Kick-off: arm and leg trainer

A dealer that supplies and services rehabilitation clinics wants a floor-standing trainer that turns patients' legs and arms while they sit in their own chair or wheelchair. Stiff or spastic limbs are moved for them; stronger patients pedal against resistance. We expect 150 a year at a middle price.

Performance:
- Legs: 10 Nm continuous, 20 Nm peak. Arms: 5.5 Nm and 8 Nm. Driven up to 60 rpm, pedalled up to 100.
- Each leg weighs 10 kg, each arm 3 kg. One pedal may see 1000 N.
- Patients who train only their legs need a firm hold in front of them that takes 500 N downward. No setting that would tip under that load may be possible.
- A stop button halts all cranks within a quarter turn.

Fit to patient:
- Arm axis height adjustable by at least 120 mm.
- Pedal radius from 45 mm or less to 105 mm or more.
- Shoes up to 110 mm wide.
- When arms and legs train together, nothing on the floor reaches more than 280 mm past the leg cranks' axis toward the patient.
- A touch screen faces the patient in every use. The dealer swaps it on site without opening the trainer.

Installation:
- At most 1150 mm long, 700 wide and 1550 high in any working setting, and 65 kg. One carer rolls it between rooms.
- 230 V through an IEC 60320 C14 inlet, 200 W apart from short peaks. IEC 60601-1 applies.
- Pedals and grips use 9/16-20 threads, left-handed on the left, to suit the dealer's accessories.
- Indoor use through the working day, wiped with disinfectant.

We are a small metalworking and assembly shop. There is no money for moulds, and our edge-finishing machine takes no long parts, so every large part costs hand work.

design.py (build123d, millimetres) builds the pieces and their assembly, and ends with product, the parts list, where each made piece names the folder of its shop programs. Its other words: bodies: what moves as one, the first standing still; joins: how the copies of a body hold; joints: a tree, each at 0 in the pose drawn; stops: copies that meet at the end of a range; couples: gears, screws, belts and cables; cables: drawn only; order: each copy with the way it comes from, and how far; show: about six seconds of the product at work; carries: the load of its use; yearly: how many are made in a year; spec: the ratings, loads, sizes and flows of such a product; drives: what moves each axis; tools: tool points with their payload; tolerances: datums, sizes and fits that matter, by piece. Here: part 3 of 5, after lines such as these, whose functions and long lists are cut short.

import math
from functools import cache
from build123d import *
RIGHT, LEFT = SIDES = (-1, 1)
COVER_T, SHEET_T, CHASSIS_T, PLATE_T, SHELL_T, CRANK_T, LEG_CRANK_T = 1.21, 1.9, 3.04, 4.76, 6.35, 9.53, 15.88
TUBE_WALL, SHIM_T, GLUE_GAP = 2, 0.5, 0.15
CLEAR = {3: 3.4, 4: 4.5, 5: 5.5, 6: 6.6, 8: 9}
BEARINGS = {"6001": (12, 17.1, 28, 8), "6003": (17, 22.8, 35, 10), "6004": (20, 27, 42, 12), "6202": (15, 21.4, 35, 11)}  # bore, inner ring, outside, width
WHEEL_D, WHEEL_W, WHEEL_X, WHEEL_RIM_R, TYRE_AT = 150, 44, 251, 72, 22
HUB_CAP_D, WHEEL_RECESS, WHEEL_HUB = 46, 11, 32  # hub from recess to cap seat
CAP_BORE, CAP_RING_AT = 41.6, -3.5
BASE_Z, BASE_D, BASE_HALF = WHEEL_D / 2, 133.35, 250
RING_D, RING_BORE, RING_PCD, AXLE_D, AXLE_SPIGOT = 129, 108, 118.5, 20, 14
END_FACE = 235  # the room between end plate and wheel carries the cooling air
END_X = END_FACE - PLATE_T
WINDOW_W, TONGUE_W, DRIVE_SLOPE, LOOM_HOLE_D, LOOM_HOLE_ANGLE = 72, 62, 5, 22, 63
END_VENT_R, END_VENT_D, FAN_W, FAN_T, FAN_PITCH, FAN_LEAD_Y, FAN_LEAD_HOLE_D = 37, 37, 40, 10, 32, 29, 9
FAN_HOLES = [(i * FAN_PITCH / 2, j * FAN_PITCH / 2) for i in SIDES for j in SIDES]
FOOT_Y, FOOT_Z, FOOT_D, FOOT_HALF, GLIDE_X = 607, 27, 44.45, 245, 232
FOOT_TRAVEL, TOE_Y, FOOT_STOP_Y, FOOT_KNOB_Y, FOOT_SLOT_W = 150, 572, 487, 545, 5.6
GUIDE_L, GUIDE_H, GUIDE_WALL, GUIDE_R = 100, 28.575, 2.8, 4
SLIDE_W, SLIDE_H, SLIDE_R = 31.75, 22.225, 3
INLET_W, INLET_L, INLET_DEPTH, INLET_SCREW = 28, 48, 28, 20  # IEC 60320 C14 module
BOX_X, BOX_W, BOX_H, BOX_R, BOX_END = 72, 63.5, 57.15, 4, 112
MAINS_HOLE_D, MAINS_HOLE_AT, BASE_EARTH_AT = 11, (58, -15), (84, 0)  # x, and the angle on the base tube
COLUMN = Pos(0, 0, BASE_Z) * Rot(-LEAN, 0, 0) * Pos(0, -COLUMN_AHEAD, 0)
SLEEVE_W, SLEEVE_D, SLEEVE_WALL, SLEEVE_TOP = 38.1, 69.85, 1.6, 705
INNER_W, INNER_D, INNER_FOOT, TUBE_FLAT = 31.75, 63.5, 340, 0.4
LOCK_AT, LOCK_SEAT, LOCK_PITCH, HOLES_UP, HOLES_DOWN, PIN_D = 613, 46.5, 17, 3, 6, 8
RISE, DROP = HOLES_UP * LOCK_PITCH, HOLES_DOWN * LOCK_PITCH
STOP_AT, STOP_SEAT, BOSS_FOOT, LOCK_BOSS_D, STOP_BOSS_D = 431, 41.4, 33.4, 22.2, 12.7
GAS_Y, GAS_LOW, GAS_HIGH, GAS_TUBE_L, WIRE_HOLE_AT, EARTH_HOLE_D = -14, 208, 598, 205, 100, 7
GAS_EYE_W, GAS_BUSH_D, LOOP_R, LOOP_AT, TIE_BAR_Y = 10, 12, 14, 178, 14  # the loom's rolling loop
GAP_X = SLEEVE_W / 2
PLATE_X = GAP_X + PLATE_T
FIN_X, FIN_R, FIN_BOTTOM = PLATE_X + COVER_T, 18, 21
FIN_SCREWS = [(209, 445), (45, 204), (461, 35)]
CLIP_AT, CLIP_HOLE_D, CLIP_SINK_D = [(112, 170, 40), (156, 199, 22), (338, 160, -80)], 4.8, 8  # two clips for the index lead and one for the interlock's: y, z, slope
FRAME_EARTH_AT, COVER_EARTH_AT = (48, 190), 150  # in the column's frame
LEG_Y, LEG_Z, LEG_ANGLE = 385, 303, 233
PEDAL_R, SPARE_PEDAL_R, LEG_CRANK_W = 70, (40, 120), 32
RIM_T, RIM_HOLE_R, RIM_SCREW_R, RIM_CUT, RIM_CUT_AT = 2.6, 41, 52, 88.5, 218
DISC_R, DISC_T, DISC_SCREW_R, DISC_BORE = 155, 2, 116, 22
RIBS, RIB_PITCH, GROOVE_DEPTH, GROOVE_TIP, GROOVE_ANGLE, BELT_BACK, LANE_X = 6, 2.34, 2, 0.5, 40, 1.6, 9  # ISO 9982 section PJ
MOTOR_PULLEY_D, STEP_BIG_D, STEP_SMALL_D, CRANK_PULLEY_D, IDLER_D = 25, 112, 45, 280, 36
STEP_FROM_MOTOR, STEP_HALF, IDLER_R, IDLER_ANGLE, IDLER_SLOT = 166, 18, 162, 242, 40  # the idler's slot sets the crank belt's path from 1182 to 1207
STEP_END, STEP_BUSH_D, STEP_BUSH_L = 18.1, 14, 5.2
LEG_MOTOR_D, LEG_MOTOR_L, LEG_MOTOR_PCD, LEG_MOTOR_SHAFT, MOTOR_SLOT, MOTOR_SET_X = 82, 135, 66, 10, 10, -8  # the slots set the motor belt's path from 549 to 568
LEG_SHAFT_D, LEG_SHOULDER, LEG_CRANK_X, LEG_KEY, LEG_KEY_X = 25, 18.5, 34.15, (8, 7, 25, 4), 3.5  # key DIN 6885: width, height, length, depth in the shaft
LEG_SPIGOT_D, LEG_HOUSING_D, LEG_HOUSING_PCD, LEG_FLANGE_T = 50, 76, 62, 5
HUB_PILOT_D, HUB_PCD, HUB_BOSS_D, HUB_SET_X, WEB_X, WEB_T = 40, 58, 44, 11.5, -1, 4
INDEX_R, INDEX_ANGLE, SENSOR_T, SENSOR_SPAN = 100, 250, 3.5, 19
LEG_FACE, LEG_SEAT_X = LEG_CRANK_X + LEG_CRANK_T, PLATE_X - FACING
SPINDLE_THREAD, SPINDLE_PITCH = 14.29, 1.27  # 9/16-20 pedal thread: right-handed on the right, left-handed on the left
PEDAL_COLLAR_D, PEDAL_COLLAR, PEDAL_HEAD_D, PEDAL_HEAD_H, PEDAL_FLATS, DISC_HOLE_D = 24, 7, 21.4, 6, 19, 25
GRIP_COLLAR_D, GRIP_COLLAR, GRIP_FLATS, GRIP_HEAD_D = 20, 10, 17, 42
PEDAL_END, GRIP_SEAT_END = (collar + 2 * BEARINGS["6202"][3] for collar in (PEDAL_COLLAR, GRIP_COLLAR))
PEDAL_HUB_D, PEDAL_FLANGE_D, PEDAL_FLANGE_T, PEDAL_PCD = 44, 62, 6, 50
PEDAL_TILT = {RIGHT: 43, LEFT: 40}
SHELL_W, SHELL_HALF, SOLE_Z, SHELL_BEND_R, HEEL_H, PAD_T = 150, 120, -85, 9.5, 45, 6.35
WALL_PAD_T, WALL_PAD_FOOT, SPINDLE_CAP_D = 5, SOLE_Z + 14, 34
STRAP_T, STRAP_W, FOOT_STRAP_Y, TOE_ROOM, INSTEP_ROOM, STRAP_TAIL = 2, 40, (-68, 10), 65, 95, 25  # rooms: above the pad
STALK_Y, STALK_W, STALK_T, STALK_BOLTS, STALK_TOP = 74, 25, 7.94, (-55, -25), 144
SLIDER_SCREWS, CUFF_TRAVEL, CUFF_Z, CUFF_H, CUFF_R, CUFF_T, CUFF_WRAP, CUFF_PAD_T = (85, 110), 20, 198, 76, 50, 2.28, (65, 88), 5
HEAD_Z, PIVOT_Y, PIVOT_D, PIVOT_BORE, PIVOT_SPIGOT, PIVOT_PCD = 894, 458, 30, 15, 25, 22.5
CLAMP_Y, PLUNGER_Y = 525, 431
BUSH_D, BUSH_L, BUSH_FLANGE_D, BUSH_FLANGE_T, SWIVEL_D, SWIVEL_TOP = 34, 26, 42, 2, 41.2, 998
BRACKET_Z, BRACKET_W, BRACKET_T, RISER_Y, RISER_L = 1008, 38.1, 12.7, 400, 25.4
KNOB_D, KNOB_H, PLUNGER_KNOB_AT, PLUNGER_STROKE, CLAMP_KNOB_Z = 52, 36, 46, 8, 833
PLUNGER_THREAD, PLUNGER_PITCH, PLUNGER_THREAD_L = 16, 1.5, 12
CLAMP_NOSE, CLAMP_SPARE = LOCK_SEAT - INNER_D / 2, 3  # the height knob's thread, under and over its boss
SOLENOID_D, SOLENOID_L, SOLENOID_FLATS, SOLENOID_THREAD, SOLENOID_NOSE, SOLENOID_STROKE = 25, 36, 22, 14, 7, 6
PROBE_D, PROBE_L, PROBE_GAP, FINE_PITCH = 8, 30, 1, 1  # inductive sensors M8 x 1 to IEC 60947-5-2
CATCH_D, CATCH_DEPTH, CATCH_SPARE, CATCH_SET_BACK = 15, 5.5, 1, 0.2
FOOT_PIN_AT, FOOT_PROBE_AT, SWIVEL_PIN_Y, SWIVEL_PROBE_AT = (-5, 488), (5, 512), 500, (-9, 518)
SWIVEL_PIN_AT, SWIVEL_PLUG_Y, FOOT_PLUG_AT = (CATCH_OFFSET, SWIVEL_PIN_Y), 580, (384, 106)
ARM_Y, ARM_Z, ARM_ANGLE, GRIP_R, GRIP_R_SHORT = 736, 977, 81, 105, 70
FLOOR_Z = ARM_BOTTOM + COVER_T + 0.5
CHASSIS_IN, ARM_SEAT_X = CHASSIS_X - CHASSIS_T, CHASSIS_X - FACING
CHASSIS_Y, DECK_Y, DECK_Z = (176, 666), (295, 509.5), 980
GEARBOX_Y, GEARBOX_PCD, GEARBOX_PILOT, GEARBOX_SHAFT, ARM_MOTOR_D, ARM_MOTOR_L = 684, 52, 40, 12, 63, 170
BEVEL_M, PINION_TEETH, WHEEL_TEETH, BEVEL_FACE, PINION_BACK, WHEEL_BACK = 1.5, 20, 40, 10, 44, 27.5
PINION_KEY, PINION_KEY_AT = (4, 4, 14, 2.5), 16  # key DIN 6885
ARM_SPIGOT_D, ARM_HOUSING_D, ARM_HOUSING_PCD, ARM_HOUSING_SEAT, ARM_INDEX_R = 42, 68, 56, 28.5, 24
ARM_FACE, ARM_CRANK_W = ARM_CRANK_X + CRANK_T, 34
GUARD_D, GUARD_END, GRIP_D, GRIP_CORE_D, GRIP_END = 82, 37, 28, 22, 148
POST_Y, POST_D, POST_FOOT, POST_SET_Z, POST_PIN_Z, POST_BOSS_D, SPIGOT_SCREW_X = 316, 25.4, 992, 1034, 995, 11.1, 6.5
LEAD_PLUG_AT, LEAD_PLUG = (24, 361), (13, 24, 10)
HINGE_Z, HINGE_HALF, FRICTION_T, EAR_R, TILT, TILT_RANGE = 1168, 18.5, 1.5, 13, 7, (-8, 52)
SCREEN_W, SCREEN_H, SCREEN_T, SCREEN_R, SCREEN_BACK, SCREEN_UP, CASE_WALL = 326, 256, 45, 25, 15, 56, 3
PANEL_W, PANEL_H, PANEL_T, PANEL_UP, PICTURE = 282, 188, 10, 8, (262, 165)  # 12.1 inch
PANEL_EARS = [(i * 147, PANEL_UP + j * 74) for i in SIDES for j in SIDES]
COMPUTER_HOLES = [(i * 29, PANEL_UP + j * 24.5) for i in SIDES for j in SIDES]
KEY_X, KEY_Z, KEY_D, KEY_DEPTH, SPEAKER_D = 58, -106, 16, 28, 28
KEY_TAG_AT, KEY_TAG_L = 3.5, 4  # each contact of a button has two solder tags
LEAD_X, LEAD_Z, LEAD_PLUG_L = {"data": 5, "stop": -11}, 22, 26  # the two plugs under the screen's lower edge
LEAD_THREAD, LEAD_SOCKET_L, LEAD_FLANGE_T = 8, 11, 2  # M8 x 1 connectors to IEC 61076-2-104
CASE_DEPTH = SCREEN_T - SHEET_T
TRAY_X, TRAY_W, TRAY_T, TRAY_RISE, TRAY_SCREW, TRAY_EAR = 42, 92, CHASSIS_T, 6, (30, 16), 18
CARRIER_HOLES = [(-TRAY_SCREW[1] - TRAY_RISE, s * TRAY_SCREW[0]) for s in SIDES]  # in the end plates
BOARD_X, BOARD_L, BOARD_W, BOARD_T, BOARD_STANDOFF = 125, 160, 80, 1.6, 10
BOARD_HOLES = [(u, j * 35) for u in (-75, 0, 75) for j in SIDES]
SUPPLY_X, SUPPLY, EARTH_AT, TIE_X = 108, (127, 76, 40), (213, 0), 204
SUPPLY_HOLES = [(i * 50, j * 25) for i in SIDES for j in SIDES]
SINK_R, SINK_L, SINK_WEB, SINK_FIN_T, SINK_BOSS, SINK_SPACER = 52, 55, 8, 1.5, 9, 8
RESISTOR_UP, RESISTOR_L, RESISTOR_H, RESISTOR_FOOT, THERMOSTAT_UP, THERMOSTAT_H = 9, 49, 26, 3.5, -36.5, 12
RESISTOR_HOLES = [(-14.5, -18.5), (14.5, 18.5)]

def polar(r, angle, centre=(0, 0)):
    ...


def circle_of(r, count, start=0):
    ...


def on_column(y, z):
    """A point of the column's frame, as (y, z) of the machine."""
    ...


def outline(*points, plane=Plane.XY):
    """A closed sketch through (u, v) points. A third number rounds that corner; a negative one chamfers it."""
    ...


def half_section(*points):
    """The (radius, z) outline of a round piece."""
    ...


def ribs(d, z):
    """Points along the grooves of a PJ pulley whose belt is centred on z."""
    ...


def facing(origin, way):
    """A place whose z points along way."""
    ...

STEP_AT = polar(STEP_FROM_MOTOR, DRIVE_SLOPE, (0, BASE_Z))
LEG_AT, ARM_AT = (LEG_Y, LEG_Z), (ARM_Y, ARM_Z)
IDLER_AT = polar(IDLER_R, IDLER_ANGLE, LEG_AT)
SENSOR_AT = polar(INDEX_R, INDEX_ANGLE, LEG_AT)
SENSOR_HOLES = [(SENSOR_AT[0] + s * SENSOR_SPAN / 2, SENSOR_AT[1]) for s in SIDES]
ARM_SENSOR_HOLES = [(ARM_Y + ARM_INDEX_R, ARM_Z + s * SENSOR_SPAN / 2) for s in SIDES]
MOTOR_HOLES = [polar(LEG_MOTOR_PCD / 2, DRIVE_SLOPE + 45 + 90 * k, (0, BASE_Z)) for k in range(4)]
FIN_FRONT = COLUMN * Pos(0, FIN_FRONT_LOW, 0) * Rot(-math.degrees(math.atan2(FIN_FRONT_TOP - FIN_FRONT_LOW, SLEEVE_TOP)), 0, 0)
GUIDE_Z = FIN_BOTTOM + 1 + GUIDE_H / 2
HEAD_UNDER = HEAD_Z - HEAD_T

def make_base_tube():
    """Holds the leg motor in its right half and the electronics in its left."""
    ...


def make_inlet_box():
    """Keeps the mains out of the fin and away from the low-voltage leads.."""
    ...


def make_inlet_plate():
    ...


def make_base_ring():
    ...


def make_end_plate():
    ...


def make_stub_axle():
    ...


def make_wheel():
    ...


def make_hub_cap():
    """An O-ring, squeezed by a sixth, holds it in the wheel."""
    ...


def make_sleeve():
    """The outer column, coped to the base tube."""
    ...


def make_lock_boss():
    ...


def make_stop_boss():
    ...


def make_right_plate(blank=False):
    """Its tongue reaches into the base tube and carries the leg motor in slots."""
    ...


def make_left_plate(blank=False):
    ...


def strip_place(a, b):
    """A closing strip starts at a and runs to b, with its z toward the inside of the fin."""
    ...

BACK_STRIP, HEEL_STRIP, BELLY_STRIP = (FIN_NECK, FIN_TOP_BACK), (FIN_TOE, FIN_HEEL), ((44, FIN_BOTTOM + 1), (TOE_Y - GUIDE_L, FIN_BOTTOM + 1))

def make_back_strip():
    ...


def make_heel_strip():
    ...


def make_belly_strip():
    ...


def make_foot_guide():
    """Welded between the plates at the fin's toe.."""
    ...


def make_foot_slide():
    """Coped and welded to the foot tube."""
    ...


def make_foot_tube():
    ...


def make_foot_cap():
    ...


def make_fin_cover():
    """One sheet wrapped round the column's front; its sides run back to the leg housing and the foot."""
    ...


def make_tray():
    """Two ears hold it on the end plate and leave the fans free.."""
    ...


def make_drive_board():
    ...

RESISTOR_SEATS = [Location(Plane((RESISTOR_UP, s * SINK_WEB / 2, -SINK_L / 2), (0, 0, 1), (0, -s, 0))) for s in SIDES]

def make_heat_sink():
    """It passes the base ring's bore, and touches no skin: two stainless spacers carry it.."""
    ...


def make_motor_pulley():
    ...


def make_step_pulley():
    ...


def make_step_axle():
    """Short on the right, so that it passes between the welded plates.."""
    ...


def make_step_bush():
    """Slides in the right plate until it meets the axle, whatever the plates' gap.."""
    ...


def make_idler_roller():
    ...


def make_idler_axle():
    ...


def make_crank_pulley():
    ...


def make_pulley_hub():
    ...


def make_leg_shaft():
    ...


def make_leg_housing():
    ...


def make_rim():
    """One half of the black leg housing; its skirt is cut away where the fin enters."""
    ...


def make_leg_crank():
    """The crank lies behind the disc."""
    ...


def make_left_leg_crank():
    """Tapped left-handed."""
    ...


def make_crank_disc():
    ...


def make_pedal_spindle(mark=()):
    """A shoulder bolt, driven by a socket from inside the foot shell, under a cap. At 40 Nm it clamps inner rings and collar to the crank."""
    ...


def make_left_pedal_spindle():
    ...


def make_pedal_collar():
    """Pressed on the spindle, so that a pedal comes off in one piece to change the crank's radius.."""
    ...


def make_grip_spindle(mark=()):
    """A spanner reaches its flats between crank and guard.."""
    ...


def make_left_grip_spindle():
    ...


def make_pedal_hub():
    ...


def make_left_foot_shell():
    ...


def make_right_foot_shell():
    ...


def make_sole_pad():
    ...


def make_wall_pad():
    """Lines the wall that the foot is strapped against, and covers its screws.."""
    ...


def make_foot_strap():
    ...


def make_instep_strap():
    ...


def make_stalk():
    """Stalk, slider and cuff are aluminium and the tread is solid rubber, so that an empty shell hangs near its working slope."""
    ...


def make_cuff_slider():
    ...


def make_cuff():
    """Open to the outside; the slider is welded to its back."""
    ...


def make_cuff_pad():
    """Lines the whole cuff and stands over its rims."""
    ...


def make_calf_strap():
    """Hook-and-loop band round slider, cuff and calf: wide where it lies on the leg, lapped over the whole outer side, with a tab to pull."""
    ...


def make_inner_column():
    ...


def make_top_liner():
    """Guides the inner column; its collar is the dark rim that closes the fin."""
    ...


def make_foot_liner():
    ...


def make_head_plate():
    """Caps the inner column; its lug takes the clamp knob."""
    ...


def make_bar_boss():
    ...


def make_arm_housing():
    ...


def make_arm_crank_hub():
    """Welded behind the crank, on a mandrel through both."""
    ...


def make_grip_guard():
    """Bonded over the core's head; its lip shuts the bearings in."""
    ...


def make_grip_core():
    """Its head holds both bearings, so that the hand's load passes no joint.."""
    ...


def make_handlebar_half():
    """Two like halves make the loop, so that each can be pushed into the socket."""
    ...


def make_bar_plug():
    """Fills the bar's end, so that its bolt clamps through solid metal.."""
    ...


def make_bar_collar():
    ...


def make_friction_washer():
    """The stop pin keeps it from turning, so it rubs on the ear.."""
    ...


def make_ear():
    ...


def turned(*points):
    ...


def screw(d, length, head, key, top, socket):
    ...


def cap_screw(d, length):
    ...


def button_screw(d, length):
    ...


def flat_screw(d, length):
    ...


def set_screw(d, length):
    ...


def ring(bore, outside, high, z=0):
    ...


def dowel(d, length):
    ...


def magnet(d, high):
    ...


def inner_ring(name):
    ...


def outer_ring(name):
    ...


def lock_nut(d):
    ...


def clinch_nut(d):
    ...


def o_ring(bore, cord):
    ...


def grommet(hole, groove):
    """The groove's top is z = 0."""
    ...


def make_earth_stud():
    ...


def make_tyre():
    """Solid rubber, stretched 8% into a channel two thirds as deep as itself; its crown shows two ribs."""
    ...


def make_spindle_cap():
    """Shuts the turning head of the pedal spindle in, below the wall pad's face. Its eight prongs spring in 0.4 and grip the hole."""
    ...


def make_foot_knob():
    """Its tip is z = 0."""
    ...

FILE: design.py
def make_cable_clip():
    """The lead runs along x. Its split foot snaps into the countersink behind the plate, under the fin cover."""
    r, barb, tip = CLIP_HOLE_D / 2 - 0.05, CLIP_HOLE_D / 2 + 0.4, 0.1 - PLATE_T
    neck = (CLIP_SINK_D - CLIP_HOLE_D) / 2 - PLATE_T
    with BuildPart() as p:
        Box(8, 8, 6, align=(Align.CENTER, Align.CENTER, Align.MIN))
        revolve(half_section((0, tip), (r - 0.3, tip), (barb, neck - barb + r), (r, neck), (r, 0), (0, 0)), Axis.Z)
        Box(2.4, 8, PLATE_T, align=(Align.CENTER, Align.CENTER, Align.MAX), mode=Mode.SUBTRACT)
        with BuildSketch(Plane.YZ):
            with Locations((0, 3)):
                Circle(1.6)
                Rectangle(2, 4, align=(Align.CENTER, Align.MIN))
        extrude(amount=4, both=True, mode=Mode.SUBTRACT)
    return p.part


def make_blanking_screw():
    head = DISC_HOLE_D / 2 - 0.5
    return screw(SPINDLE_THREAD, 10, [(SPINDLE_THREAD / 2, 0), (head, 0), (head, 3, 1)], 6, 3, 4)


def make_fan():
    with BuildPart() as p:
        with BuildSketch():
            RectangleRounded(FAN_W, FAN_W, 3)
            Circle(END_VENT_D / 2, mode=Mode.SUBTRACT)
            Circle(8)
            with PolarLocations(11, 7):
                Rectangle(7, 2, rotation=20)
            with Locations(*FAN_HOLES):
                Circle(1.6, mode=Mode.SUBTRACT)
        extrude(amount=FAN_T)
    return p.part


def make_e_clip():
    with BuildPart() as p:
        with BuildSketch():
            Circle(9.25)
            Circle(4.5, mode=Mode.SUBTRACT)
            Rectangle(10, 7.7, align=(Align.MIN, Align.CENTER), mode=Mode.SUBTRACT)
        extrude(amount=1.1)
    return p.part


def make_glide():
    return turned((0, FOOT_D / 2 - FOOT_Z), (8, FOOT_D / 2 - FOOT_Z, 1), (8, 0, -1), (3, 0), (3, 16, -0.5), (0, 16))


def parallel_key(size):
    with BuildPart() as p:
        with BuildSketch(Plane.YZ):
            SlotOverall(size[2], size[0], rotation=90)
        extrude(amount=size[1])
    return p.part


def belt(*wheels):
    """A ribbed belt round (centre, radius) wheels, anticlockwise seen from +x; a negative radius runs on its back."""
    normals = []
    for (a, ra), (b, rb) in zip(wheels, wheels[1:] + wheels[:1]):
        normals.append(math.degrees(math.atan2(b[1] - a[1], b[0] - a[0]) - math.acos((ra - rb) / math.dist(a, b))))
    teeth = [(max(r, -GROOVE_DEPTH + 0.4) + 0.02, z + (0.146 if k % 4 == 2 else -0.146 if k % 4 == 1 else 0)) for k, (r, z) in enumerate(ribs(0, 0))]
    half = RIBS * RIB_PITCH / 2
    shape = [(0.02, -half), *teeth, (0.02, half), (BELT_BACK, half), (BELT_BACK, -half)]
    with BuildPart() as p:
        for (at, r), (to, r_to), arrives, leaves in zip(wheels, wheels[1:] + wheels[:1], normals[-1:] + normals[:-1], normals):
            start, end = Vector(0, *polar(r, leaves, at)), Vector(0, *polar(r_to, leaves, to))
            section = outline(*shape, plane=Plane(start, (0, *polar(1, leaves)), end - start))
            extrude(section, (end - start).length, dir=end - start)
            revolve(section, Axis((0, *at), (-r, 0, 0)), math.copysign(1, r) * (leaves - arrives) % 360)
    return p.part


def motor_case(d, length, pilot, shaft, pcd):
    with BuildPart() as p:
        revolve(half_section((shaft / 2 + 0.05, 2), (pilot / 2, 2), (pilot / 2, 0), (d / 2, 0, -1), (d / 2, 20 - length, -2), (22, 20 - length), (22, -length, 3), (0, -length),
                             (0, 30 - length), (0.3 * d, 30 - length), (0.3 * d, -16), (shaft / 2 + 0.05, -16)), Axis.Z)
        with Locations(*circle_of(pcd / 2, 4, 45)):
            Hole(5 / 2, 11)
    return p.part


def motor_rotor(d, length, shaft, out, keyed=False):
    with BuildPart() as p:
        revolve(half_section((0, 30.1 - length), (0.3 * d - 0.5, 30.1 - length), (0.3 * d - 0.5, -16.1), (shaft / 2, -16.1), (shaft / 2, out, -0.5), (0, out)), Axis.Z)
        if keyed:
            with Locations((shaft / 2 - PINION_KEY[3], 0, PINION_KEY_AT)):
                add(parallel_key(PINION_KEY), mode=Mode.SUBTRACT)
        else:
            with Locations((shaft / 2 - 0.5, 0, 6)):
                Box(2, shaft, out, align=(Align.MIN, Align.CENTER, Align.MIN), mode=Mode.SUBTRACT)
    return p.part


def bevel_gear(teeth, mate, bore, hub, back, phase, screw_at, key):
    """Straight bevel gear with its apex at the origin and its hub toward +z; a set screw on +x."""
    cone, r, z = math.atan2(teeth, mate), BEVEL_M * teeth / 2, BEVEL_M * mate / 2
    toe, pitch = 1 - BEVEL_FACE / math.hypot(r, z), r / math.cos(cone)
    root, rim = [(r - down * math.cos(cone), z + down * math.sin(cone)) for down in (1.25 * BEVEL_M, 2.6 * BEVEL_M)]
    involute = lambda a: math.tan(a) - a
    flank = []
    for h in (-1.5, -0.8, 0, 0.5, 1):
        at = pitch + h * BEVEL_M
        turn = (math.pi * BEVEL_M / 4 - 0.04) / pitch + involute(math.radians(20)) - involute(math.acos(min(1, pitch * math.cos(math.radians(20)) / at)))
        flank.append((at * math.cos(turn) - pitch, at * math.sin(turn)))
    shape = [(u, -v) for u, v in flank] + flank[::-1]
    with BuildPart() as tooth:
        loft([outline(*[(k * u, k * v) for u, v in shape], plane=Plane((k * r, 0, k * z), (math.cos(cone), 0, -math.sin(cone)), (r, 0, z))) for k in (0.998, toe + 0.002)], ruled=True)
    with BuildPart() as p:
        revolve(half_section((bore / 2, toe * rim[1]), (toe * rim[0], toe * rim[1]), (toe * root[0], toe * root[1]), root, rim, (hub / 2, rim[1]), (hub / 2, back, -0.5), (bore / 2, back)), Axis.Z)
        with PolarLocations(0, teeth, phase):
            add(tooth.part)
        Box(bore / 2 + key[1] - key[3] + 0.3, key[0], 2 * back, align=(Align.MIN, Align.CENTER, Align.CENTER), mode=Mode.SUBTRACT)
        with Locations(facing((hub / 2, 0, screw_at), (1, 0, 0))):
            Hole(5 / 2, hub / 2)
    return p.part


def gas_end(z, width, points):
    """Tube or rod with its eye, whose bush spans the column and is tight on the pin."""
    with BuildPart() as p:
        revolve(half_section(*points), Axis.Z)
        with Locations(facing((0, 0, z), (1, 0, 0))):
            Cylinder(8, GAS_EYE_W)
            Cylinder(GAS_BUSH_D / 2, width - 2)
            Hole(PIN_D / 2)
    return p.part


def make_gas_tube():
    foot, top = GAS_HIGH - GAS_TUBE_L, GAS_HIGH - 10
    return gas_end(GAS_HIGH, INNER_W - 2 * TUBE_WALL, [(4.05, foot), (9, foot, 2), (9, top, 2), (4, top), (4, top + 4), (0, top + 4), (0, top - 4), (4.05, top - 4)])


def make_gas_rod():
    top = GAS_HIGH - GAS_TUBE_L + RISE + 29
    return gas_end(GAS_LOW, SLEEVE_W - 2 * SLEEVE_WALL, [(0, GAS_LOW + 6), (4, GAS_LOW + 6), (4, top), (0, top)])


def knobbed(z, *stem):
    """An oval knob at z on a round stem."""
    with BuildPart() as p:
        with BuildSketch(Plane.XZ):
            with Locations((0, z)):
                Ellipse(KNOB_D / 2, KNOB_H / 2)
            split(bisect_by=Plane.YZ)
        revolve(axis=Axis.Z)
        revolve(half_section(*stem), Axis.Z)
    return p.part


def make_plunger_body(nose=PLUNGER_THREAD_L, shoulder=0):
    return turned((4.05, -nose), (PLUNGER_THREAD / 2, -nose, -0.6), (PLUNGER_THREAD / 2, shoulder), (8.7, shoulder), (8.7, 20), (11, 20), (11, 22, 1), (4.05, 22),
                  (4.05, 7 + PLUNGER_STROKE), (6.2, 7 + PLUNGER_STROKE), (6.2, 4), (4.05, 4))


def make_plunger_pin():
    r, tip = PIN_D / 2, -PLUNGER_THREAD_L - PLUNGER_STROKE
    return knobbed(PLUNGER_KNOB_AT, (0, tip), (r, tip, -0.6), (r, 4), (6, 4), (6, 7), (r, 7), (r, 26), (7, 26), (10, 33), (0, 33))


def make_lock_solenoid():
    """Its shoulder is z = 0."""
    r, nose = SOLENOID_D / 2, SOLENOID_THREAD / 2
    with BuildPart() as p:
        revolve(half_section((4.05, -SOLENOID_NOSE), (nose, -SOLENOID_NOSE, -0.4), (nose, 0), (r, 0), (r, SOLENOID_L, -1), (0, SOLENOID_L),
                             (0, 20 + SOLENOID_STROKE), (5.6, 20 + SOLENOID_STROKE), (5.6, 4), (4.05, 4)), Axis.Z)
        with Locations(*[(s * (SOLENOID_FLATS / 2 + 2), 0, SOLENOID_L) for s in SIDES]):
            Box(4, SOLENOID_D, 16, mode=Mode.SUBTRACT)
    return p.part


def make_lock_pin():
    """As it stands when locked."""
    r, tip = PIN_D / 2, -SOLENOID_NOSE - SOLENOID_STROKE
    return turned((0, tip), (r, tip, -0.5), (r, 4), (5.5, 4), (5.5, 20), (0, 20))


def make_proximity_sensor():
    """Its face is z = 0."""
    return turned((0, 0), (PROBE_D / 2, 0, -0.4), (PROBE_D / 2, PROBE_L, -0.4), (0, PROBE_L))


@cache
def thin_nut(d):
    flats, high = {PROBE_D: (13, 4), SOLENOID_THREAD: (19, 3)}[d]
    with BuildPart() as p:
        with BuildSketch():
            RegularPolygon(flats / 2, 6, major_radius=False)
        extrude(amount=high)
        Hole(d / 2)
    return p.part


def make_clamp_knob():
    knob = CLAMP_KNOB_Z - FLOOR_Z
    return knobbed(knob, (0, knob + 10), (8, knob + 15), (5.5, knob + 21), (5.5, -20), (5, -20), (5, 0, -1), (0, 0))


def make_thumb_screw():
    return turned((0, -16), (2.5, -16, -0.5), (2.5, 0), (10, 0, -0.4), (10, 4, -0.4), (0, 4))


def make_hinge_bolt():
    return screw(6, 55, [(3, 0), (12, 0), (12, 1.2), (7, 4, 8)], 4, 4, 2.5)


def make_bush():
    return turned((PIVOT_D / 2 + 0.02, BUSH_FLANGE_T), (PIVOT_D / 2 + 0.02, BUSH_FLANGE_T - BUSH_L), (BUSH_D / 2, BUSH_FLANGE_T - BUSH_L, -0.5), (BUSH_D / 2, 0), (BUSH_FLANGE_D / 2, 0), (BUSH_FLANGE_D / 2, BUSH_FLANGE_T))


def make_rubber_grip():
    bore = GRIP_CORE_D / 2 - 0.35  # stretched 3% over the core
    return turned((bore, GUARD_END + 1), (GRIP_D / 2, GUARD_END + 1), (GRIP_D / 2, GRIP_END, 11), (0, GRIP_END), (0, GRIP_END - 11), (bore, GRIP_END - 11))


def make_hall_switch():
    with BuildPart() as p:
        with BuildSketch():
            RectangleRounded(25.5, 11, 2)
            with GridLocations(SENSOR_SPAN, 1, 2, 1):
                Circle(1.6, mode=Mode.SUBTRACT)
        extrude(amount=SENSOR_T)
    return p.part


def make_inlet():
    with BuildPart() as p:
        with BuildSketch():
            RectangleRounded(INLET_W - 0.6, INLET_L - 0.6, 2.5)
        extrude(amount=-INLET_DEPTH)
        with BuildSketch():
            RectangleRounded(2 * INLET_SCREW + 9, INLET_L + 6, 5)
            with GridLocations(2 * INLET_SCREW, 1, 2, 1):
                Circle(1.6, mode=Mode.SUBTRACT)
        extrude(amount=2.5)
        with Locations((0, -12, 2.5)):
            Box(24, 16, 30, mode=Mode.SUBTRACT)
        with Locations((0, 15, 2.5)):
            Box(19, 12, 6)  # rocker
        with Locations((0, 2.5, 2.5)):
            Box(22, 7, 2)  # fuse drawer
    return p.part


def make_mains_plug():
    with BuildPart() as p:
        with Locations((0, -12, -12.5)):
            Box(24.04, 16, 17, align=(Align.CENTER, Align.CENTER, Align.MIN))
        with BuildSketch(Plane.XY.offset(4.5)):
            with Locations((0, -18)):
                RectangleRounded(27, 32, 5)
        extrude(amount=18)
        with Locations((0, -40, 14)):
            Cylinder(5.5, 16, rotation=(90, 0, 0))
    return p.part


def make_supply():
    with BuildPart() as p:
        Box(*SUPPLY, align=(Align.CENTER, Align.CENTER, Align.MAX))
        with Locations(*SUPPLY_HOLES):
            Hole(3 / 2, 6)
    return p.part


def make_lead_plug():
    with BuildPart() as p:
        Box(*LEAD_PLUG)
        with Locations((0, 0, LEAD_PLUG[2] / 2)):
            Box(4, 10, 4)  # latch
    return p.part


def make_resistor():
    with BuildPart() as p:
        Box(RESISTOR_L, 47.5, RESISTOR_FOOT, align=(Align.CENTER, Align.CENTER, Align.MAX))
        Box(RESISTOR_L, 26, RESISTOR_H, align=(Align.CENTER, Align.CENTER, Align.MAX))
        with Locations(*RESISTOR_HOLES):
            Hole(CLEAR[3] / 2)
    return p.part


def make_thermostat():
    return turned((0, -6), (2, -6, -0.4), (2, 0), (8, 0), (8, THERMOSTAT_H, -1), (0, THERMOSTAT_H))


def make_screen_socket():
    r = LEAD_THREAD / 2
    return turned((0, -LEAD_SOCKET_L), (r, -LEAD_SOCKET_L, -0.5), (r, 0), (5.5, 0), (5.5, LEAD_FLANGE_T), (r, LEAD_FLANGE_T), (r, LEAD_FLANGE_T + 6, -0.5), (0, LEAD_FLANGE_T + 6))


def make_screen_plug():
    return turned((LEAD_THREAD / 2, 0), (5, 0, -0.3), (5, 8, -0.3), (4.5, 8), (4.5, 16, 4), (2.5, LEAD_PLUG_L), (0, LEAD_PLUG_L), (0, 7), (LEAD_THREAD / 2, 7))


def make_panel():
    """The touch panel, its glass at z = 0."""
    with BuildPart() as p:
        with Locations((0, PANEL_UP)):
            Box(PANEL_W, PANEL_H, PANEL_T, align=(Align.CENTER, Align.CENTER, Align.MAX))
        with BuildSketch(Plane.XY.offset(-PANEL_T)):
            with Locations(*PANEL_EARS):
                RectangleRounded(14, 10, 2)
                Circle(CLEAR[3] / 2, mode=Mode.SUBTRACT)
        extrude(amount=2)
        with BuildSketch(Plane.XY.offset(-PANEL_T)):
            with Locations(*COMPUTER_HOLES):
                Circle(3)
                Circle(3 / 2, mode=Mode.SUBTRACT)
        extrude(amount=-6)
    return p.part


def make_computer():
    with BuildPart() as p:
        with BuildSketch():
            with Locations((10, PANEL_UP)):
                RectangleRounded(85, 56, 3)
            with Locations(*COMPUTER_HOLES):
                Circle(1.6, mode=Mode.SUBTRACT)
        extrude(amount=-1.6)
        with Locations((0, PANEL_UP, -1.6)):
            Box(30, 30, 8, align=(Align.CENTER, Align.CENTER, Align.MAX))
        with Locations((43, PANEL_UP, -1.6)):
            Box(18, 50, 14, align=(Align.CENTER, Align.CENTER, Align.MAX))
    return p.part


def panel_button(head, high, contacts):
    """The two tags of a contact lie along y."""
    with BuildPart() as p:
        revolve(half_section((0, -KEY_DEPTH), (7, -KEY_DEPTH), (7, -12), (KEY_D / 2, -12), (KEY_D / 2, 0), (10, 0), (10, high / 2), (head / 2, high / 2), (head / 2, high, high / 2.5), (0, high)), Axis.Z)
        with BuildSketch(Plane.XY.offset(-KEY_DEPTH)):
            with GridLocations(2 * KEY_TAG_AT, 2 * KEY_TAG_AT, contacts, 2):
                Rectangle(2.8, 0.8)
        extrude(amount=-KEY_TAG_L)
    return p.part


# ---------------------------------------------------------------- where things stand

def about_x(side, at, angle=0, out=0):
    """A place on the cross axis through at = (y, z): z points outward on that side, x at angle from +y toward +z."""
    return Location(Plane((side * out, *at), (0, *polar(1, angle)), (side, 0, 0)))


def on_base(x, angle):
    """A place on the base tube's outside, with z pointing away from its axis."""
    return facing((x, *polar(BASE_D / 2, angle, (0, BASE_Z))), (0, *polar(1, angle)))


def up(z):
    return Pos(0, 0, z)


def half_turn(side):
    return 0 if side == RIGHT else 180


FLIP = Rot(180, 0, 0)
BASE_AT, FOOT_AT, HINGE_AT = (0, BASE_Z), (FOOT_Y, FOOT_Z), (POST_Y, HINGE_Z)
END = {s: about_x(s, BASE_AT, 90 + half_turn(s)) for s in SIDES}
BASE = up(BASE_Z)
TRAY = BASE * up(TRAY_RISE)
FOOT_LOCK = about_x(LEFT, (FOOT_KNOB_Y, GUIDE_Z), 0, SLIDE_W / 2)
GUIDE_TOP, FLOOR_TOP = up(GUIDE_Z + GUIDE_H / 2), up(FLOOR_Z + PLATE_T)
SOLENOIDS = [GUIDE_TOP * Pos(*FOOT_PIN_AT, CATCH_SET_BACK - GUIDE_WALL + SOLENOID_NOSE), FLOOR_TOP * Pos(*SWIVEL_PIN_AT)]  # foot, swivel
PROBES = [GUIDE_TOP * Pos(*FOOT_PROBE_AT, CATCH_SET_BACK - GUIDE_WALL), Pos(*SWIVEL_PROBE_AT, HEAD_Z + PROBE_GAP)]
LOCK_PLUGS = [place * up(LEAD_PLUG[2] / 2) for place in (about_x(RIGHT, FOOT_PLUG_AT, -90, -GAP_X), FLOOR_TOP * Pos(0, SWIVEL_PLUG_Y))]  # their -y ends face the locks
MOTOR, STEP, IDLER = about_x(LEFT, BASE_AT, DRIVE_SLOPE), about_x(LEFT, STEP_AT), about_x(LEFT, IDLER_AT, 0, -LANE_X)
INLET, MAINS_HOLE, BASE_STUD = Location(Plane((BOX_X, BOX_END + CHASSIS_T, BASE_Z), (0, 0, -1), (0, 1, 0))), on_base(*MAINS_HOLE_AT), on_base(*BASE_EARTH_AT)
CLIPS = [about_x(RIGHT, (y, z), slope, -GAP_X) for y, z, slope in CLIP_AT]
LEG = {s: about_x(s, LEG_AT, LEG_ANGLE + half_turn(s)) for s in SIDES}
LEG_FIXED = {s: about_x(s, LEG_AT, 0, LEG_SEAT_X) for s in SIDES}
RIM = {s: about_x(s, LEG_AT, RIM_CUT_AT) for s in SIDES}
PEDAL_AT = {s: polar(PEDAL_R, LEG_ANGLE + half_turn(s), LEG_AT) for s in SIDES}
PEDAL = {s: about_x(s, PEDAL_AT[s], 180 + half_turn(s) - PEDAL_TILT[s], LEG_FACE) for s in SIDES}
SHELL = {s: Pos(s * (LEG_FACE + PEDAL_END), *PEDAL_AT[s]) * Rot(-PEDAL_TILT[s], 0, 0) for s in SIDES}
CUFF = {s: SHELL[s] * Pos(s * (STALK_T + CUFF_T), STALK_Y, CUFF_Z) * Rot(0, 180 + half_turn(s), 0) for s in SIDES}
PIVOT = Pos(0, PIVOT_Y, 0)
HEIGHT_LOCK, SWIVEL_LOCK = COLUMN * facing((0, LOCK_SEAT, LOCK_AT), (0, 1, 0)), Pos(0, PLUNGER_Y, BRACKET_Z + BRACKET_T)
ARM = {s: about_x(s, ARM_AT, ARM_ANGLE + half_turn(s)) for s in SIDES}
ARM_FIXED = {s: about_x(s, ARM_AT) for s in SIDES}
BEVEL_WHEEL = about_x(LEFT, ARM_AT, ARM_ANGLE)
PINION = Location(Plane((0, *ARM_AT), (0, 0, 1), (0, -1, 0)))
GEARMOTOR = Location(Plane((0, GEARBOX_Y, ARM_Z), (0, 0, 1), (0, 1, 0)))
GRIP = {s: ARM[s] * Pos(GRIP_R, 0, ARM_FACE) for s in SIDES}
POST, SCREEN_PLUG = Pos(0, POST_Y, 0), Pos(*LEAD_PLUG_AT, DECK_Z + LEAD_PLUG[2] / 2)
HINGE = Pos(0, *HINGE_AT) * Rot(TILT, 0, 0)
CASE = HINGE * Location(Plane((0, SCREEN_BACK + SHEET_T, SCREEN_UP), (-1, 0, 0), (0, 1, 0)))
PANEL = CASE * up(CASE_DEPTH - CASE_WALL)
LEAD_SOCKET = {name: CASE * facing((x, -SCREEN_H / 2, LEAD_Z), (0, -1, 0)) for name, x in LEAD_X.items()}
PEDAL_BEARINGS, GRIP_BEARINGS = ([places[s] * up(collar + k * BEARINGS["6202"][3]) for s in SIDES for k in range(2)] for places, collar in ((PEDAL, PEDAL_COLLAR), (GRIP, GRIP_COLLAR)))
FANS = [END[LEFT] * Pos(s * END_VENT_R, 0, END_FACE) for s in SIDES]  # upper, lower
SINK = END[RIGHT] * up(END_X - SINK_SPACER)
RESISTORS, THERMOSTAT = [SINK * seat for seat in RESISTOR_SEATS], SINK * Pos(THERMOSTAT_UP, 0, -SINK_L) * FLIP
LOOM_HOLE = BASE * Rot(DRIVE_SLOPE + LOOM_HOLE_ANGLE - 90, 0, 0)
COVER_STUD = FIN_FRONT * facing((0, COVER_T, COVER_EARTH_AT), (0, 1, 0))
EARTHS = [TRAY * Pos(*EARTH_AT, 0), about_x(RIGHT, on_column(*FRAME_EARTH_AT), 0, -GAP_X), COVER_STUD * up(2), BASE_STUD * up(2)]  # tray, left plate, fin cover, base tube
SMALL_BEARINGS = [STEP * up(-STEP_HALF), STEP * up(STEP_HALF - 8), IDLER * up(-8.5), IDLER * up(0.5)]
PINION_SCREW, WHEEL_SCREW, WHEEL_MAGNET = 38.5, 23.5, 18.5  # from the bevel pair's apex


def radial(r, z):
    return facing((r, 0, z), (1, 0, 0))


if __name__ == "__main__":
    base_ring, end_plate, stub_axle, wheel, tyre, hub_cap, foot_cap, glide = make_base_ring(), make_end_plate(), make_stub_axle(), make_wheel(), make_tyre(), make_hub_cap(), make_foot_cap(), make_glide()
    leg_housing, rim, crank_disc, pedal_collar, pedal_hub, fan, resistor = make_leg_housing(), make_rim(), make_crank_disc(), make_pedal_collar(), make_pedal_hub(), make_fan(), make_resistor()
    sole_pad, toe_strap, stalk, slider, cuff, cuff_pad, calf_strap = make_sole_pad(), make_foot_strap(), make_stalk(), make_cuff_slider(), make_cuff(), make_cuff_pad(), make_calf_strap()
    arm_housing, arm_crank_hub, guard, grip_core, rubber_grip = make_arm_housing(), make_arm_crank_hub(), make_grip_guard(), make_grip_core(), make_rubber_grip()
    bar_half, bar_collar, ear, bush, hall_switch, thumb_screw = make_handlebar_half(), make_bar_collar(), make_ear(), make_bush(), make_hall_switch(), make_thumb_screw()
    plunger_pin, instep_strap, blanking_screw = make_plunger_pin(), make_instep_strap(), make_blanking_screw()
    bar_boss, bar_plug, friction_washer = make_bar_boss(), make_bar_plug(), make_friction_washer()
    wall_pad, spindle_cap, earth_stud, cable_clip, screen_socket, screen_plug = make_wall_pad(), make_spindle_cap(), make_earth_stud(), make_cable_clip(), make_screen_socket(), make_screen_plug()
    solenoid, lock_pin, proximity_sensor, lead_plug = make_lock_solenoid(), make_lock_pin(), make_proximity_sensor(), make_lead_plug()
    assembly = Compound(children=[
        BASE * Rot(DRIVE_SLOPE, 0, 0) * make_base_tube(),  # Base tube-1
        *[END[s] * up(END_X - PLATE_T) * base_ring for s in SIDES],  # Base ring
        BASE * Pos(BOX_X, 0, 0) * make_inlet_box(),  # Inlet box-1
        INLET * up(-CHASSIS_T) * make_inlet_plate(),  # Inlet plate-1
        COLUMN * make_sleeve(),  # Sleeve-1

        COLUMN * facing((0, BOSS_FOOT, LOCK_AT), (0, 1, 0)) * make_lock_boss(),  # Lock boss-1
        COLUMN * facing((0, BOSS_FOOT, STOP_AT), (0, 1, 0)) * make_stop_boss(),  # Stop boss-1
        Pos(-PLATE_X, 0, 0) * make_right_plate(),  # Right plate-1
        Pos(GAP_X, 0, 0) * make_left_plate(),  # Left plate-1
        strip_place(*BACK_STRIP) * make_back_strip(),  # Back strip-1
        strip_place(*HEEL_STRIP) * make_heel_strip(),  # Heel strip-1
        strip_place(*BELLY_STRIP) * make_belly_strip(),  # Belly strip-1
        up(GUIDE_Z) * make_foot_guide(),  # Foot guide-1
        up(GUIDE_Z) * make_foot_slide(),  # Foot slide-1
        Pos(0, *FOOT_AT) * make_foot_tube(),  # Foot tube-1
        Pos(0, FOOT_STOP_Y, GUIDE_Z - GUIDE_H / 2) * FLIP * button_screw(5, 8),  # Foot stop screw-1
        FOOT_LOCK * make_foot_knob(),  # Foot knob-1
        *[place * solenoid for place in SOLENOIDS],  # Lock solenoid
        *[place * up(drawn) * lock_pin for place, drawn in zip(SOLENOIDS, (SOLENOID_STROKE, 0))],  # Lock pin
        GUIDE_TOP * Pos(*FOOT_PIN_AT) * thin_nut(SOLENOID_THREAD),  # Solenoid nut-1
        PROBES[0] * proximity_sensor,  # Foot sensor-1
        PROBES[1] * proximity_sensor,  # Swivel sensor-1
        *[place * thin_nut(PROBE_D) for place in (GUIDE_TOP * Pos(*FOOT_PROBE_AT), FLOOR_TOP * Pos(*SWIVEL_PROBE_AT))],  # Sensor nut
        *[about_x(s, FOOT_AT, 180 + half_turn(s), FOOT_HALF) * foot_cap for s in SIDES],  # Foot cap
        *[Pos(s * GLIDE_X, FOOT_Y, FOOT_Z - FOOT_D / 2) * glide for s in SIDES],  # Glide
        Location() * make_fin_cover(),  # Fin cover-1
        *[place * earth_stud for place in (COVER_STUD, BASE_STUD)],  # Earth stud
        *[place * up(0.8) * lock_nut(4) for place in EARTHS[2:]],  # Earth nut
        MAINS_HOLE * grommet(MAINS_HOLE_D, 2.4),  # Mains grommet-1
        *[place * cable_clip for place in CLIPS],  # Cable clip
        LOOM_HOLE * up(BASE_D / 2) * grommet(LOOM_HOLE_D, 3.2),  # Base grommet-1
        COLUMN * facing((0, SLEEVE_D / 2, WIRE_HOLE_AT), (0, 1, 0)) * grommet(LOOM_HOLE_D, 6.4),  # Sleeve grommet-1
        COLUMN * facing((0, -SLEEVE_D / 2, WIRE_HOLE_AT), (0, -1, 0)) * grommet(EARTH_HOLE_D, 2.4),  # Earth grommet-1
        *[about_x(s, at, 0, FIN_X) * button_screw(4, 5) for s in SIDES for at in FIN_SCREWS],  # Fin screw
        INLET * make_inlet(),  # Mains inlet-1
        INLET * make_mains_plug(),  # Mains plug-1
        *[INLET * Pos(s * INLET_SCREW, 0, 2.5) * button_screw(3, 8) for s in SIDES],  # Inlet screw

        *[END[s] * up(END_X) * end_plate for s in SIDES],  # End plate
        *[END[s] * up(END_FACE) * stub_axle for s in SIDES],  # Stub axle
        *[END[s] * Pos(*at, END_FACE) * button_screw(5, 10) for s in SIDES for at in circle_of(RING_PCD / 2, 4, 45)],  # End screw
        *[END[s] * up(WHEEL_X) * wheel for s in SIDES],  # Wheel
        *[END[s] * up(WHEEL_X + TYRE_AT) * tyre for s in SIDES],  # Tyre
        *[END[s] * up(WHEEL_X + WHEEL_HUB + 0.2) * ring(8.4, 24, 2) for s in SIDES],  # Wheel washer
        *[END[s] * up(WHEEL_X + WHEEL_HUB + 2.2) * button_screw(8, 16) for s in SIDES],  # Wheel screw
        *[END[s] * up(WHEEL_X + WHEEL_W) * hub_cap for s in SIDES],  # Hub cap
        *[END[s] * up(WHEEL_X + WHEEL_W + CAP_RING_AT) * o_ring(38, 2) for s in SIDES],  # Cap ring
        *[place * fan for place in FANS],  # Fan
        *[END[LEFT] * Pos(-END_VENT_R, s * FAN_LEAD_Y, END_FACE) * grommet(FAN_LEAD_HOLE_D, PLATE_T) for s in SIDES],  # Fan grommet
        *[place * Pos(*at, FAN_T) * button_screw(3, 14) for place in FANS for at in FAN_HOLES],  # Fan screw
        TRAY * make_tray(),  # Tray-1
        *[END[LEFT] * Pos(*at, END_FACE) * button_screw(4, 10) for at in CARRIER_HOLES],  # Tray screw
        *[TRAY * place * clinch_nut(4) for place in [facing((END_X - TRAY_T, s * TRAY_SCREW[0], TRAY_SCREW[1]), (-1, 0, 0)) for s in SIDES] + [Pos(*EARTH_AT, -TRAY_T) * FLIP]],  # Tray nut
        *[TRAY * Pos(BOARD_X + u, v, -TRAY_T) * ring(3, 4.2, BOARD_STANDOFF) for u, v in BOARD_HOLES],  # Board standoff
        TRAY * Pos(BOARD_X, 0, BOARD_STANDOFF - TRAY_T) * make_drive_board(),  # Drive board-1
        *[TRAY * Pos(BOARD_X + u, v, BOARD_STANDOFF - TRAY_T + BOARD_T) * button_screw(3, 6) for u, v in BOARD_HOLES],  # Board screw
        TRAY * Pos(SUPPLY_X, 0, -TRAY_T) * make_supply(),  # Power supply-1
        *[TRAY * Pos(SUPPLY_X + u, v, 0) * button_screw(3, 6) for u, v in SUPPLY_HOLES],  # Supply screw
        SINK * make_heat_sink(),  # Heat sink-1
        *[SINK * Pos(*at) * ring(4.3, 7, SINK_SPACER) for at in CARRIER_HOLES],  # Sink spacer
        *[END[RIGHT] * Pos(*at, END_FACE) * button_screw(4, 20) for at in CARRIER_HOLES],  # Sink screw
        THERMOSTAT * make_thermostat(),  # Thermostat-1
        *[place * resistor for place in RESISTORS],  # Brake resistor
        *[place * Pos(*at, -RESISTOR_FOOT) * FLIP * button_screw(3, 10) for place in RESISTORS for at in RESISTOR_HOLES],  # Resistor screw
        *[place * ring(4.3, 8, 0.8) for place in EARTHS],  # Earth terminal
        EARTHS[0] * up(0.8) * button_screw(4, 6),  # Earth screw-1
        EARTHS[1] * up(0.8) * button_screw(4, 5),  # Frame earth screw-1

        MOTOR * up(-PLATE_X) * motor_case(LEG_MOTOR_D, LEG_MOTOR_L, 30, LEG_MOTOR_SHAFT, LEG_MOTOR_PCD),  # Leg motor-1
        MOTOR * up(-PLATE_X) * motor_rotor(LEG_MOTOR_D, LEG_MOTOR_L, LEG_MOTOR_SHAFT, 38),  # Leg rotor-1
        *[about_x(LEFT, at, 0, -GAP_X) * ring(5.3, 10, 1) for at in MOTOR_HOLES],  # Motor washer
        *[about_x(LEFT, at, 0, 1 - GAP_X) * cap_screw(5, 14) for at in MOTOR_HOLES],  # Motor screw
        MOTOR * make_motor_pulley(),  # Motor pulley-1
        MOTOR * radial(LEG_MOTOR_SHAFT / 2 - 0.5 + 8, MOTOR_SET_X) * set_screw(5, 8),  # Pulley set screw-1
        Pos(LANE_X, 0, 0) * belt((BASE_AT, MOTOR_PULLEY_D / 2), (STEP_AT, STEP_BIG_D / 2)),  # Motor belt-1
        STEP * make_step_pulley(),  # Step pulley-1
        STEP * make_step_axle(),  # Step axle-1
        about_x(RIGHT, STEP_AT, 0, STEP_END) * make_step_bush(),  # Step bush-1
        *[about_x(s, STEP_AT, 0, x - 0.1) * flat_screw(5, 16) for s, x in zip(SIDES, (STEP_END + STEP_BUSH_L, PLATE_X))],  # Step screw
        IDLER * make_idler_roller(),  # Idler roller-1
        IDLER * make_idler_axle(),  # Idler axle-1
        IDLER * up(8.5) * make_e_clip(),  # Idler clip-1
        about_x(RIGHT, IDLER_AT, 0, PLATE_X) * ring(6.4, 12, 1.6),  # Idler washer-1
        about_x(RIGHT, IDLER_AT, 0, PLATE_X + 1.6) * button_screw(6, 16),  # Idler screw-1
        *[place * inner_ring("6001") for place in SMALL_BEARINGS],  # Pulley bearing inner
        *[place * outer_ring("6001") for place in SMALL_BEARINGS],  # Pulley bearing outer
        Pos(-LANE_X, 0, 0) * belt((STEP_AT, STEP_SMALL_D / 2), (IDLER_AT, -IDLER_D / 2 - BELT_BACK), (LEG_AT, CRANK_PULLEY_D / 2)),  # Crank belt-1
        LEG[LEFT] * make_crank_pulley(),  # Crank pulley-1
        LEG[LEFT] * make_pulley_hub(),  # Pulley hub-1
        *[LEG[LEFT] * Pos(*at, WEB_X - WEB_T) * FLIP * cap_screw(6, 12) for at in circle_of(HUB_PCD / 2, 4, 45)],  # Hub screw
        LEG[LEFT] * radial(LEG_SHAFT_D / 2 + 3 + 6, HUB_SET_X) * set_screw(6, 6),  # Hub set screw-1
        LEG[LEFT] * Pos(INDEX_R, 0, WEB_X - 2) * magnet(10, 10),  # Leg magnet-1
        about_x(LEFT, SENSOR_AT, 0, GAP_X - SENSOR_T) * hall_switch,  # Hall switch-1
        about_x(LEFT, (ARM_Y + ARM_INDEX_R, ARM_Z), 90, CHASSIS_IN - SENSOR_T) * hall_switch,  # Hall switch-2
        *[about_x(RIGHT, at, 0, SENSOR_T - x) * button_screw(3, 6) for x, holes in ((GAP_X, SENSOR_HOLES), (CHASSIS_IN, ARM_SENSOR_HOLES)) for at in holes],  # Sensor screw
        LEG[LEFT] * make_leg_shaft(),  # Leg shaft-1
        LEG[LEFT] * Pos(LEG_SHAFT_D / 2 - LEG_KEY[3], 0, LEG_KEY_X) * parallel_key(LEG_KEY),  # Leg key-1
        *[LEG[s] * up(LEG_SHOULDER - SHIM_T) * ring(20.1, 26, SHIM_T) for s in SIDES],  # Leg shim
        *[LEG_FIXED[s] * leg_housing for s in SIDES],  # Leg housing
        *[LEG_FIXED[s] * Pos(*at, LEG_FLANGE_T) * button_screw(5, 10) for s in SIDES for at in circle_of(LEG_HOUSING_PCD / 2, 4, 45)],  # Leg housing screw
        *[LEG[s] * up(LEG_SHOULDER) * inner_ring("6004") for s in SIDES],  # Leg bearing inner
        *[LEG[s] * up(LEG_SHOULDER) * outer_ring("6004") for s in SIDES],  # Leg bearing outer
        *[RIM[s] * rim for s in SIDES],  # Rim
        *[RIM[s] * Pos(*at, PLATE_X + RIM_T) * button_screw(4, 8) for s in SIDES for at in circle_of(RIM_SCREW_R, 3)],  # Rim screw
        LEG[RIGHT] * up(LEG_CRANK_X) * make_leg_crank(),  # Leg crank-1
        LEG[LEFT] * up(LEG_CRANK_X) * make_left_leg_crank(),  # Left leg crank-1
        *[LEG[s] * up(LEG_FACE) * ring(8.4, 21, 4) for s in SIDES],  # Leg crank washer
        *[LEG[s] * up(LEG_FACE + 4) * button_screw(8, 20) for s in SIDES],  # Leg crank screw
        *[LEG[s] * up(LEG_FACE) * crank_disc for s in SIDES],  # Crank disc
        *[LEG[s] * Pos(*at, LEG_FACE + DISC_T) * button_screw(4, 8) for s in SIDES for at in circle_of(DISC_SCREW_R, 4)[1:]],  # Disc screw

        *[LEG[RIGHT] * Pos(r, 0, LEG_FACE) * blanking_screw for r in SPARE_PEDAL_R],  # Blanking screw
        *[LEG[LEFT] * Pos(r, 0, LEG_FACE) * blanking_screw for r in SPARE_PEDAL_R],  # Left blanking screw
        PEDAL[RIGHT] * make_pedal_spindle(),  # Pedal spindle-1
        PEDAL[LEFT] * make_left_pedal_spindle(),  # Left pedal spindle-1
        *[PEDAL[s] * pedal_collar for s in SIDES],  # Pedal collar
        GRIP[RIGHT] * make_grip_spindle(),  # Grip spindle-1
        GRIP[LEFT] * make_left_grip_spindle(),  # Left grip spindle-1
        *[place * inner_ring("6202") for place in PEDAL_BEARINGS],  # Pedal bearing inner
        *[place * outer_ring("6202") for place in PEDAL_BEARINGS],  # Pedal bearing outer
        *[place * inner_ring("6202") for place in GRIP_BEARINGS],  # Grip bearing inner
        *[place * outer_ring("6202") for place in GRIP_BEARINGS],  # Grip bearing outer
        *[GRIP[s] * up(GRIP_SEAT_END) * ring(6.4, 18, 1.6) for s in SIDES],  # Spindle washer
        *[GRIP[s] * up(GRIP_SEAT_END + 1.6) * button_screw(6, 12) for s in SIDES],  # Spindle screw
        *[PEDAL[s] * pedal_hub for s in SIDES],  # Pedal hub
        SHELL[RIGHT] * make_right_foot_shell(),  # Right foot shell-1
        SHELL[LEFT] * make_left_foot_shell(),  # Left foot shell-1
        *[PEDAL[s] * Pos(*at, PEDAL_END + SHELL_T - 0.1) * flat_screw(5, 12) for s in SIDES for at in circle_of(PEDAL_PCD / 2, 3, 90)],  # Shell screw
        *[SHELL[s] * Pos(s * SHELL_W / 2, 0, SOLE_Z) * sole_pad for s in SIDES],  # Sole pad
        *[SHELL[s] * Pos(s * (SHELL_T + WALL_PAD_T / 2), 0, 0) * wall_pad for s in SIDES],  # Wall pad
        *[PEDAL[s] * up(PEDAL_END + SHELL_T) * spindle_cap for s in SIDES],  # Spindle cap
        *[SHELL[s] * Pos(s * SHELL_W / 2, FOOT_STRAP_Y[0], 0) * Rot(0, 0, 180 + half_turn(s)) * toe_strap for s in SIDES],  # Foot strap
        *[SHELL[s] * Pos(s * SHELL_W / 2, FOOT_STRAP_Y[1], 0) * Rot(0, 0, 180 + half_turn(s)) * instep_strap for s in SIDES],  # Instep strap
        *[SHELL[s] * Pos(-s * STALK_T / 2, STALK_Y, 0) * stalk for s in SIDES],  # Stalk
        *[SHELL[s] * about_x(-s, (STALK_Y, z), 0, STALK_T) * button_screw(5, 14) for s in SIDES for z in STALK_BOLTS],  # Stalk screw
        *[SHELL[s] * Pos(s * STALK_T / 2, STALK_Y, 0) * slider for s in SIDES],  # Cuff slider
        *[SHELL[s] * about_x(-s, (STALK_Y, z), 0, STALK_T) * ring(5.3, 10, 1) for s in SIDES for z in SLIDER_SCREWS],  # Thumb washer
        *[SHELL[s] * about_x(-s, (STALK_Y, z), 0, STALK_T + 1) * thumb_screw for s in SIDES for z in SLIDER_SCREWS],  # Thumb screw
        *[CUFF[s] * cuff for s in SIDES],  # Cuff
        *[CUFF[s] * cuff_pad for s in SIDES],  # Cuff pad
        *[CUFF[s] * calf_strap for s in SIDES],  # Calf strap

        COLUMN * make_inner_column(),  # Inner column-1
        COLUMN * up(SLEEVE_TOP) * make_top_liner(),  # Top liner-1
        COLUMN * up(INNER_FOOT) * make_foot_liner(),  # Foot liner-1
        COLUMN * Pos(0, GAS_Y, 0) * make_gas_tube(),  # Gas spring tube-1
        COLUMN * Pos(0, GAS_Y, 0) * make_gas_rod(),  # Gas spring rod-1
        COLUMN * about_x(LEFT, (GAS_Y, GAS_HIGH), 0, -16) * dowel(PIN_D, 32),  # Upper gas pin-1
        COLUMN * about_x(LEFT, (GAS_Y, GAS_LOW), 0, -20) * dowel(PIN_D, 40),  # Lower gas pin-1
        *[COLUMN * about_x(s, (GAS_Y, GAS_LOW), 0, GAS_EYE_W / 2) * ring(GAS_BUSH_D - 0.1, 24, 8) for s in SIDES],  # Loom saddle
        COLUMN * facing((0, STOP_SEAT, STOP_AT), (0, 1, 0)) * cap_screw(6, 12),  # Stop screw-1
        HEIGHT_LOCK * make_plunger_body(CLAMP_NOSE, CLAMP_SPARE),  # Height clamp-1
        HEIGHT_LOCK * plunger_pin,  # Height knob-1
        SWIVEL_LOCK * make_plunger_body(),  # Plunger body-1
        SWIVEL_LOCK * plunger_pin,  # Plunger knob-1
        PIVOT * up(HEAD_UNDER) * make_head_plate(),  # Head plate-1
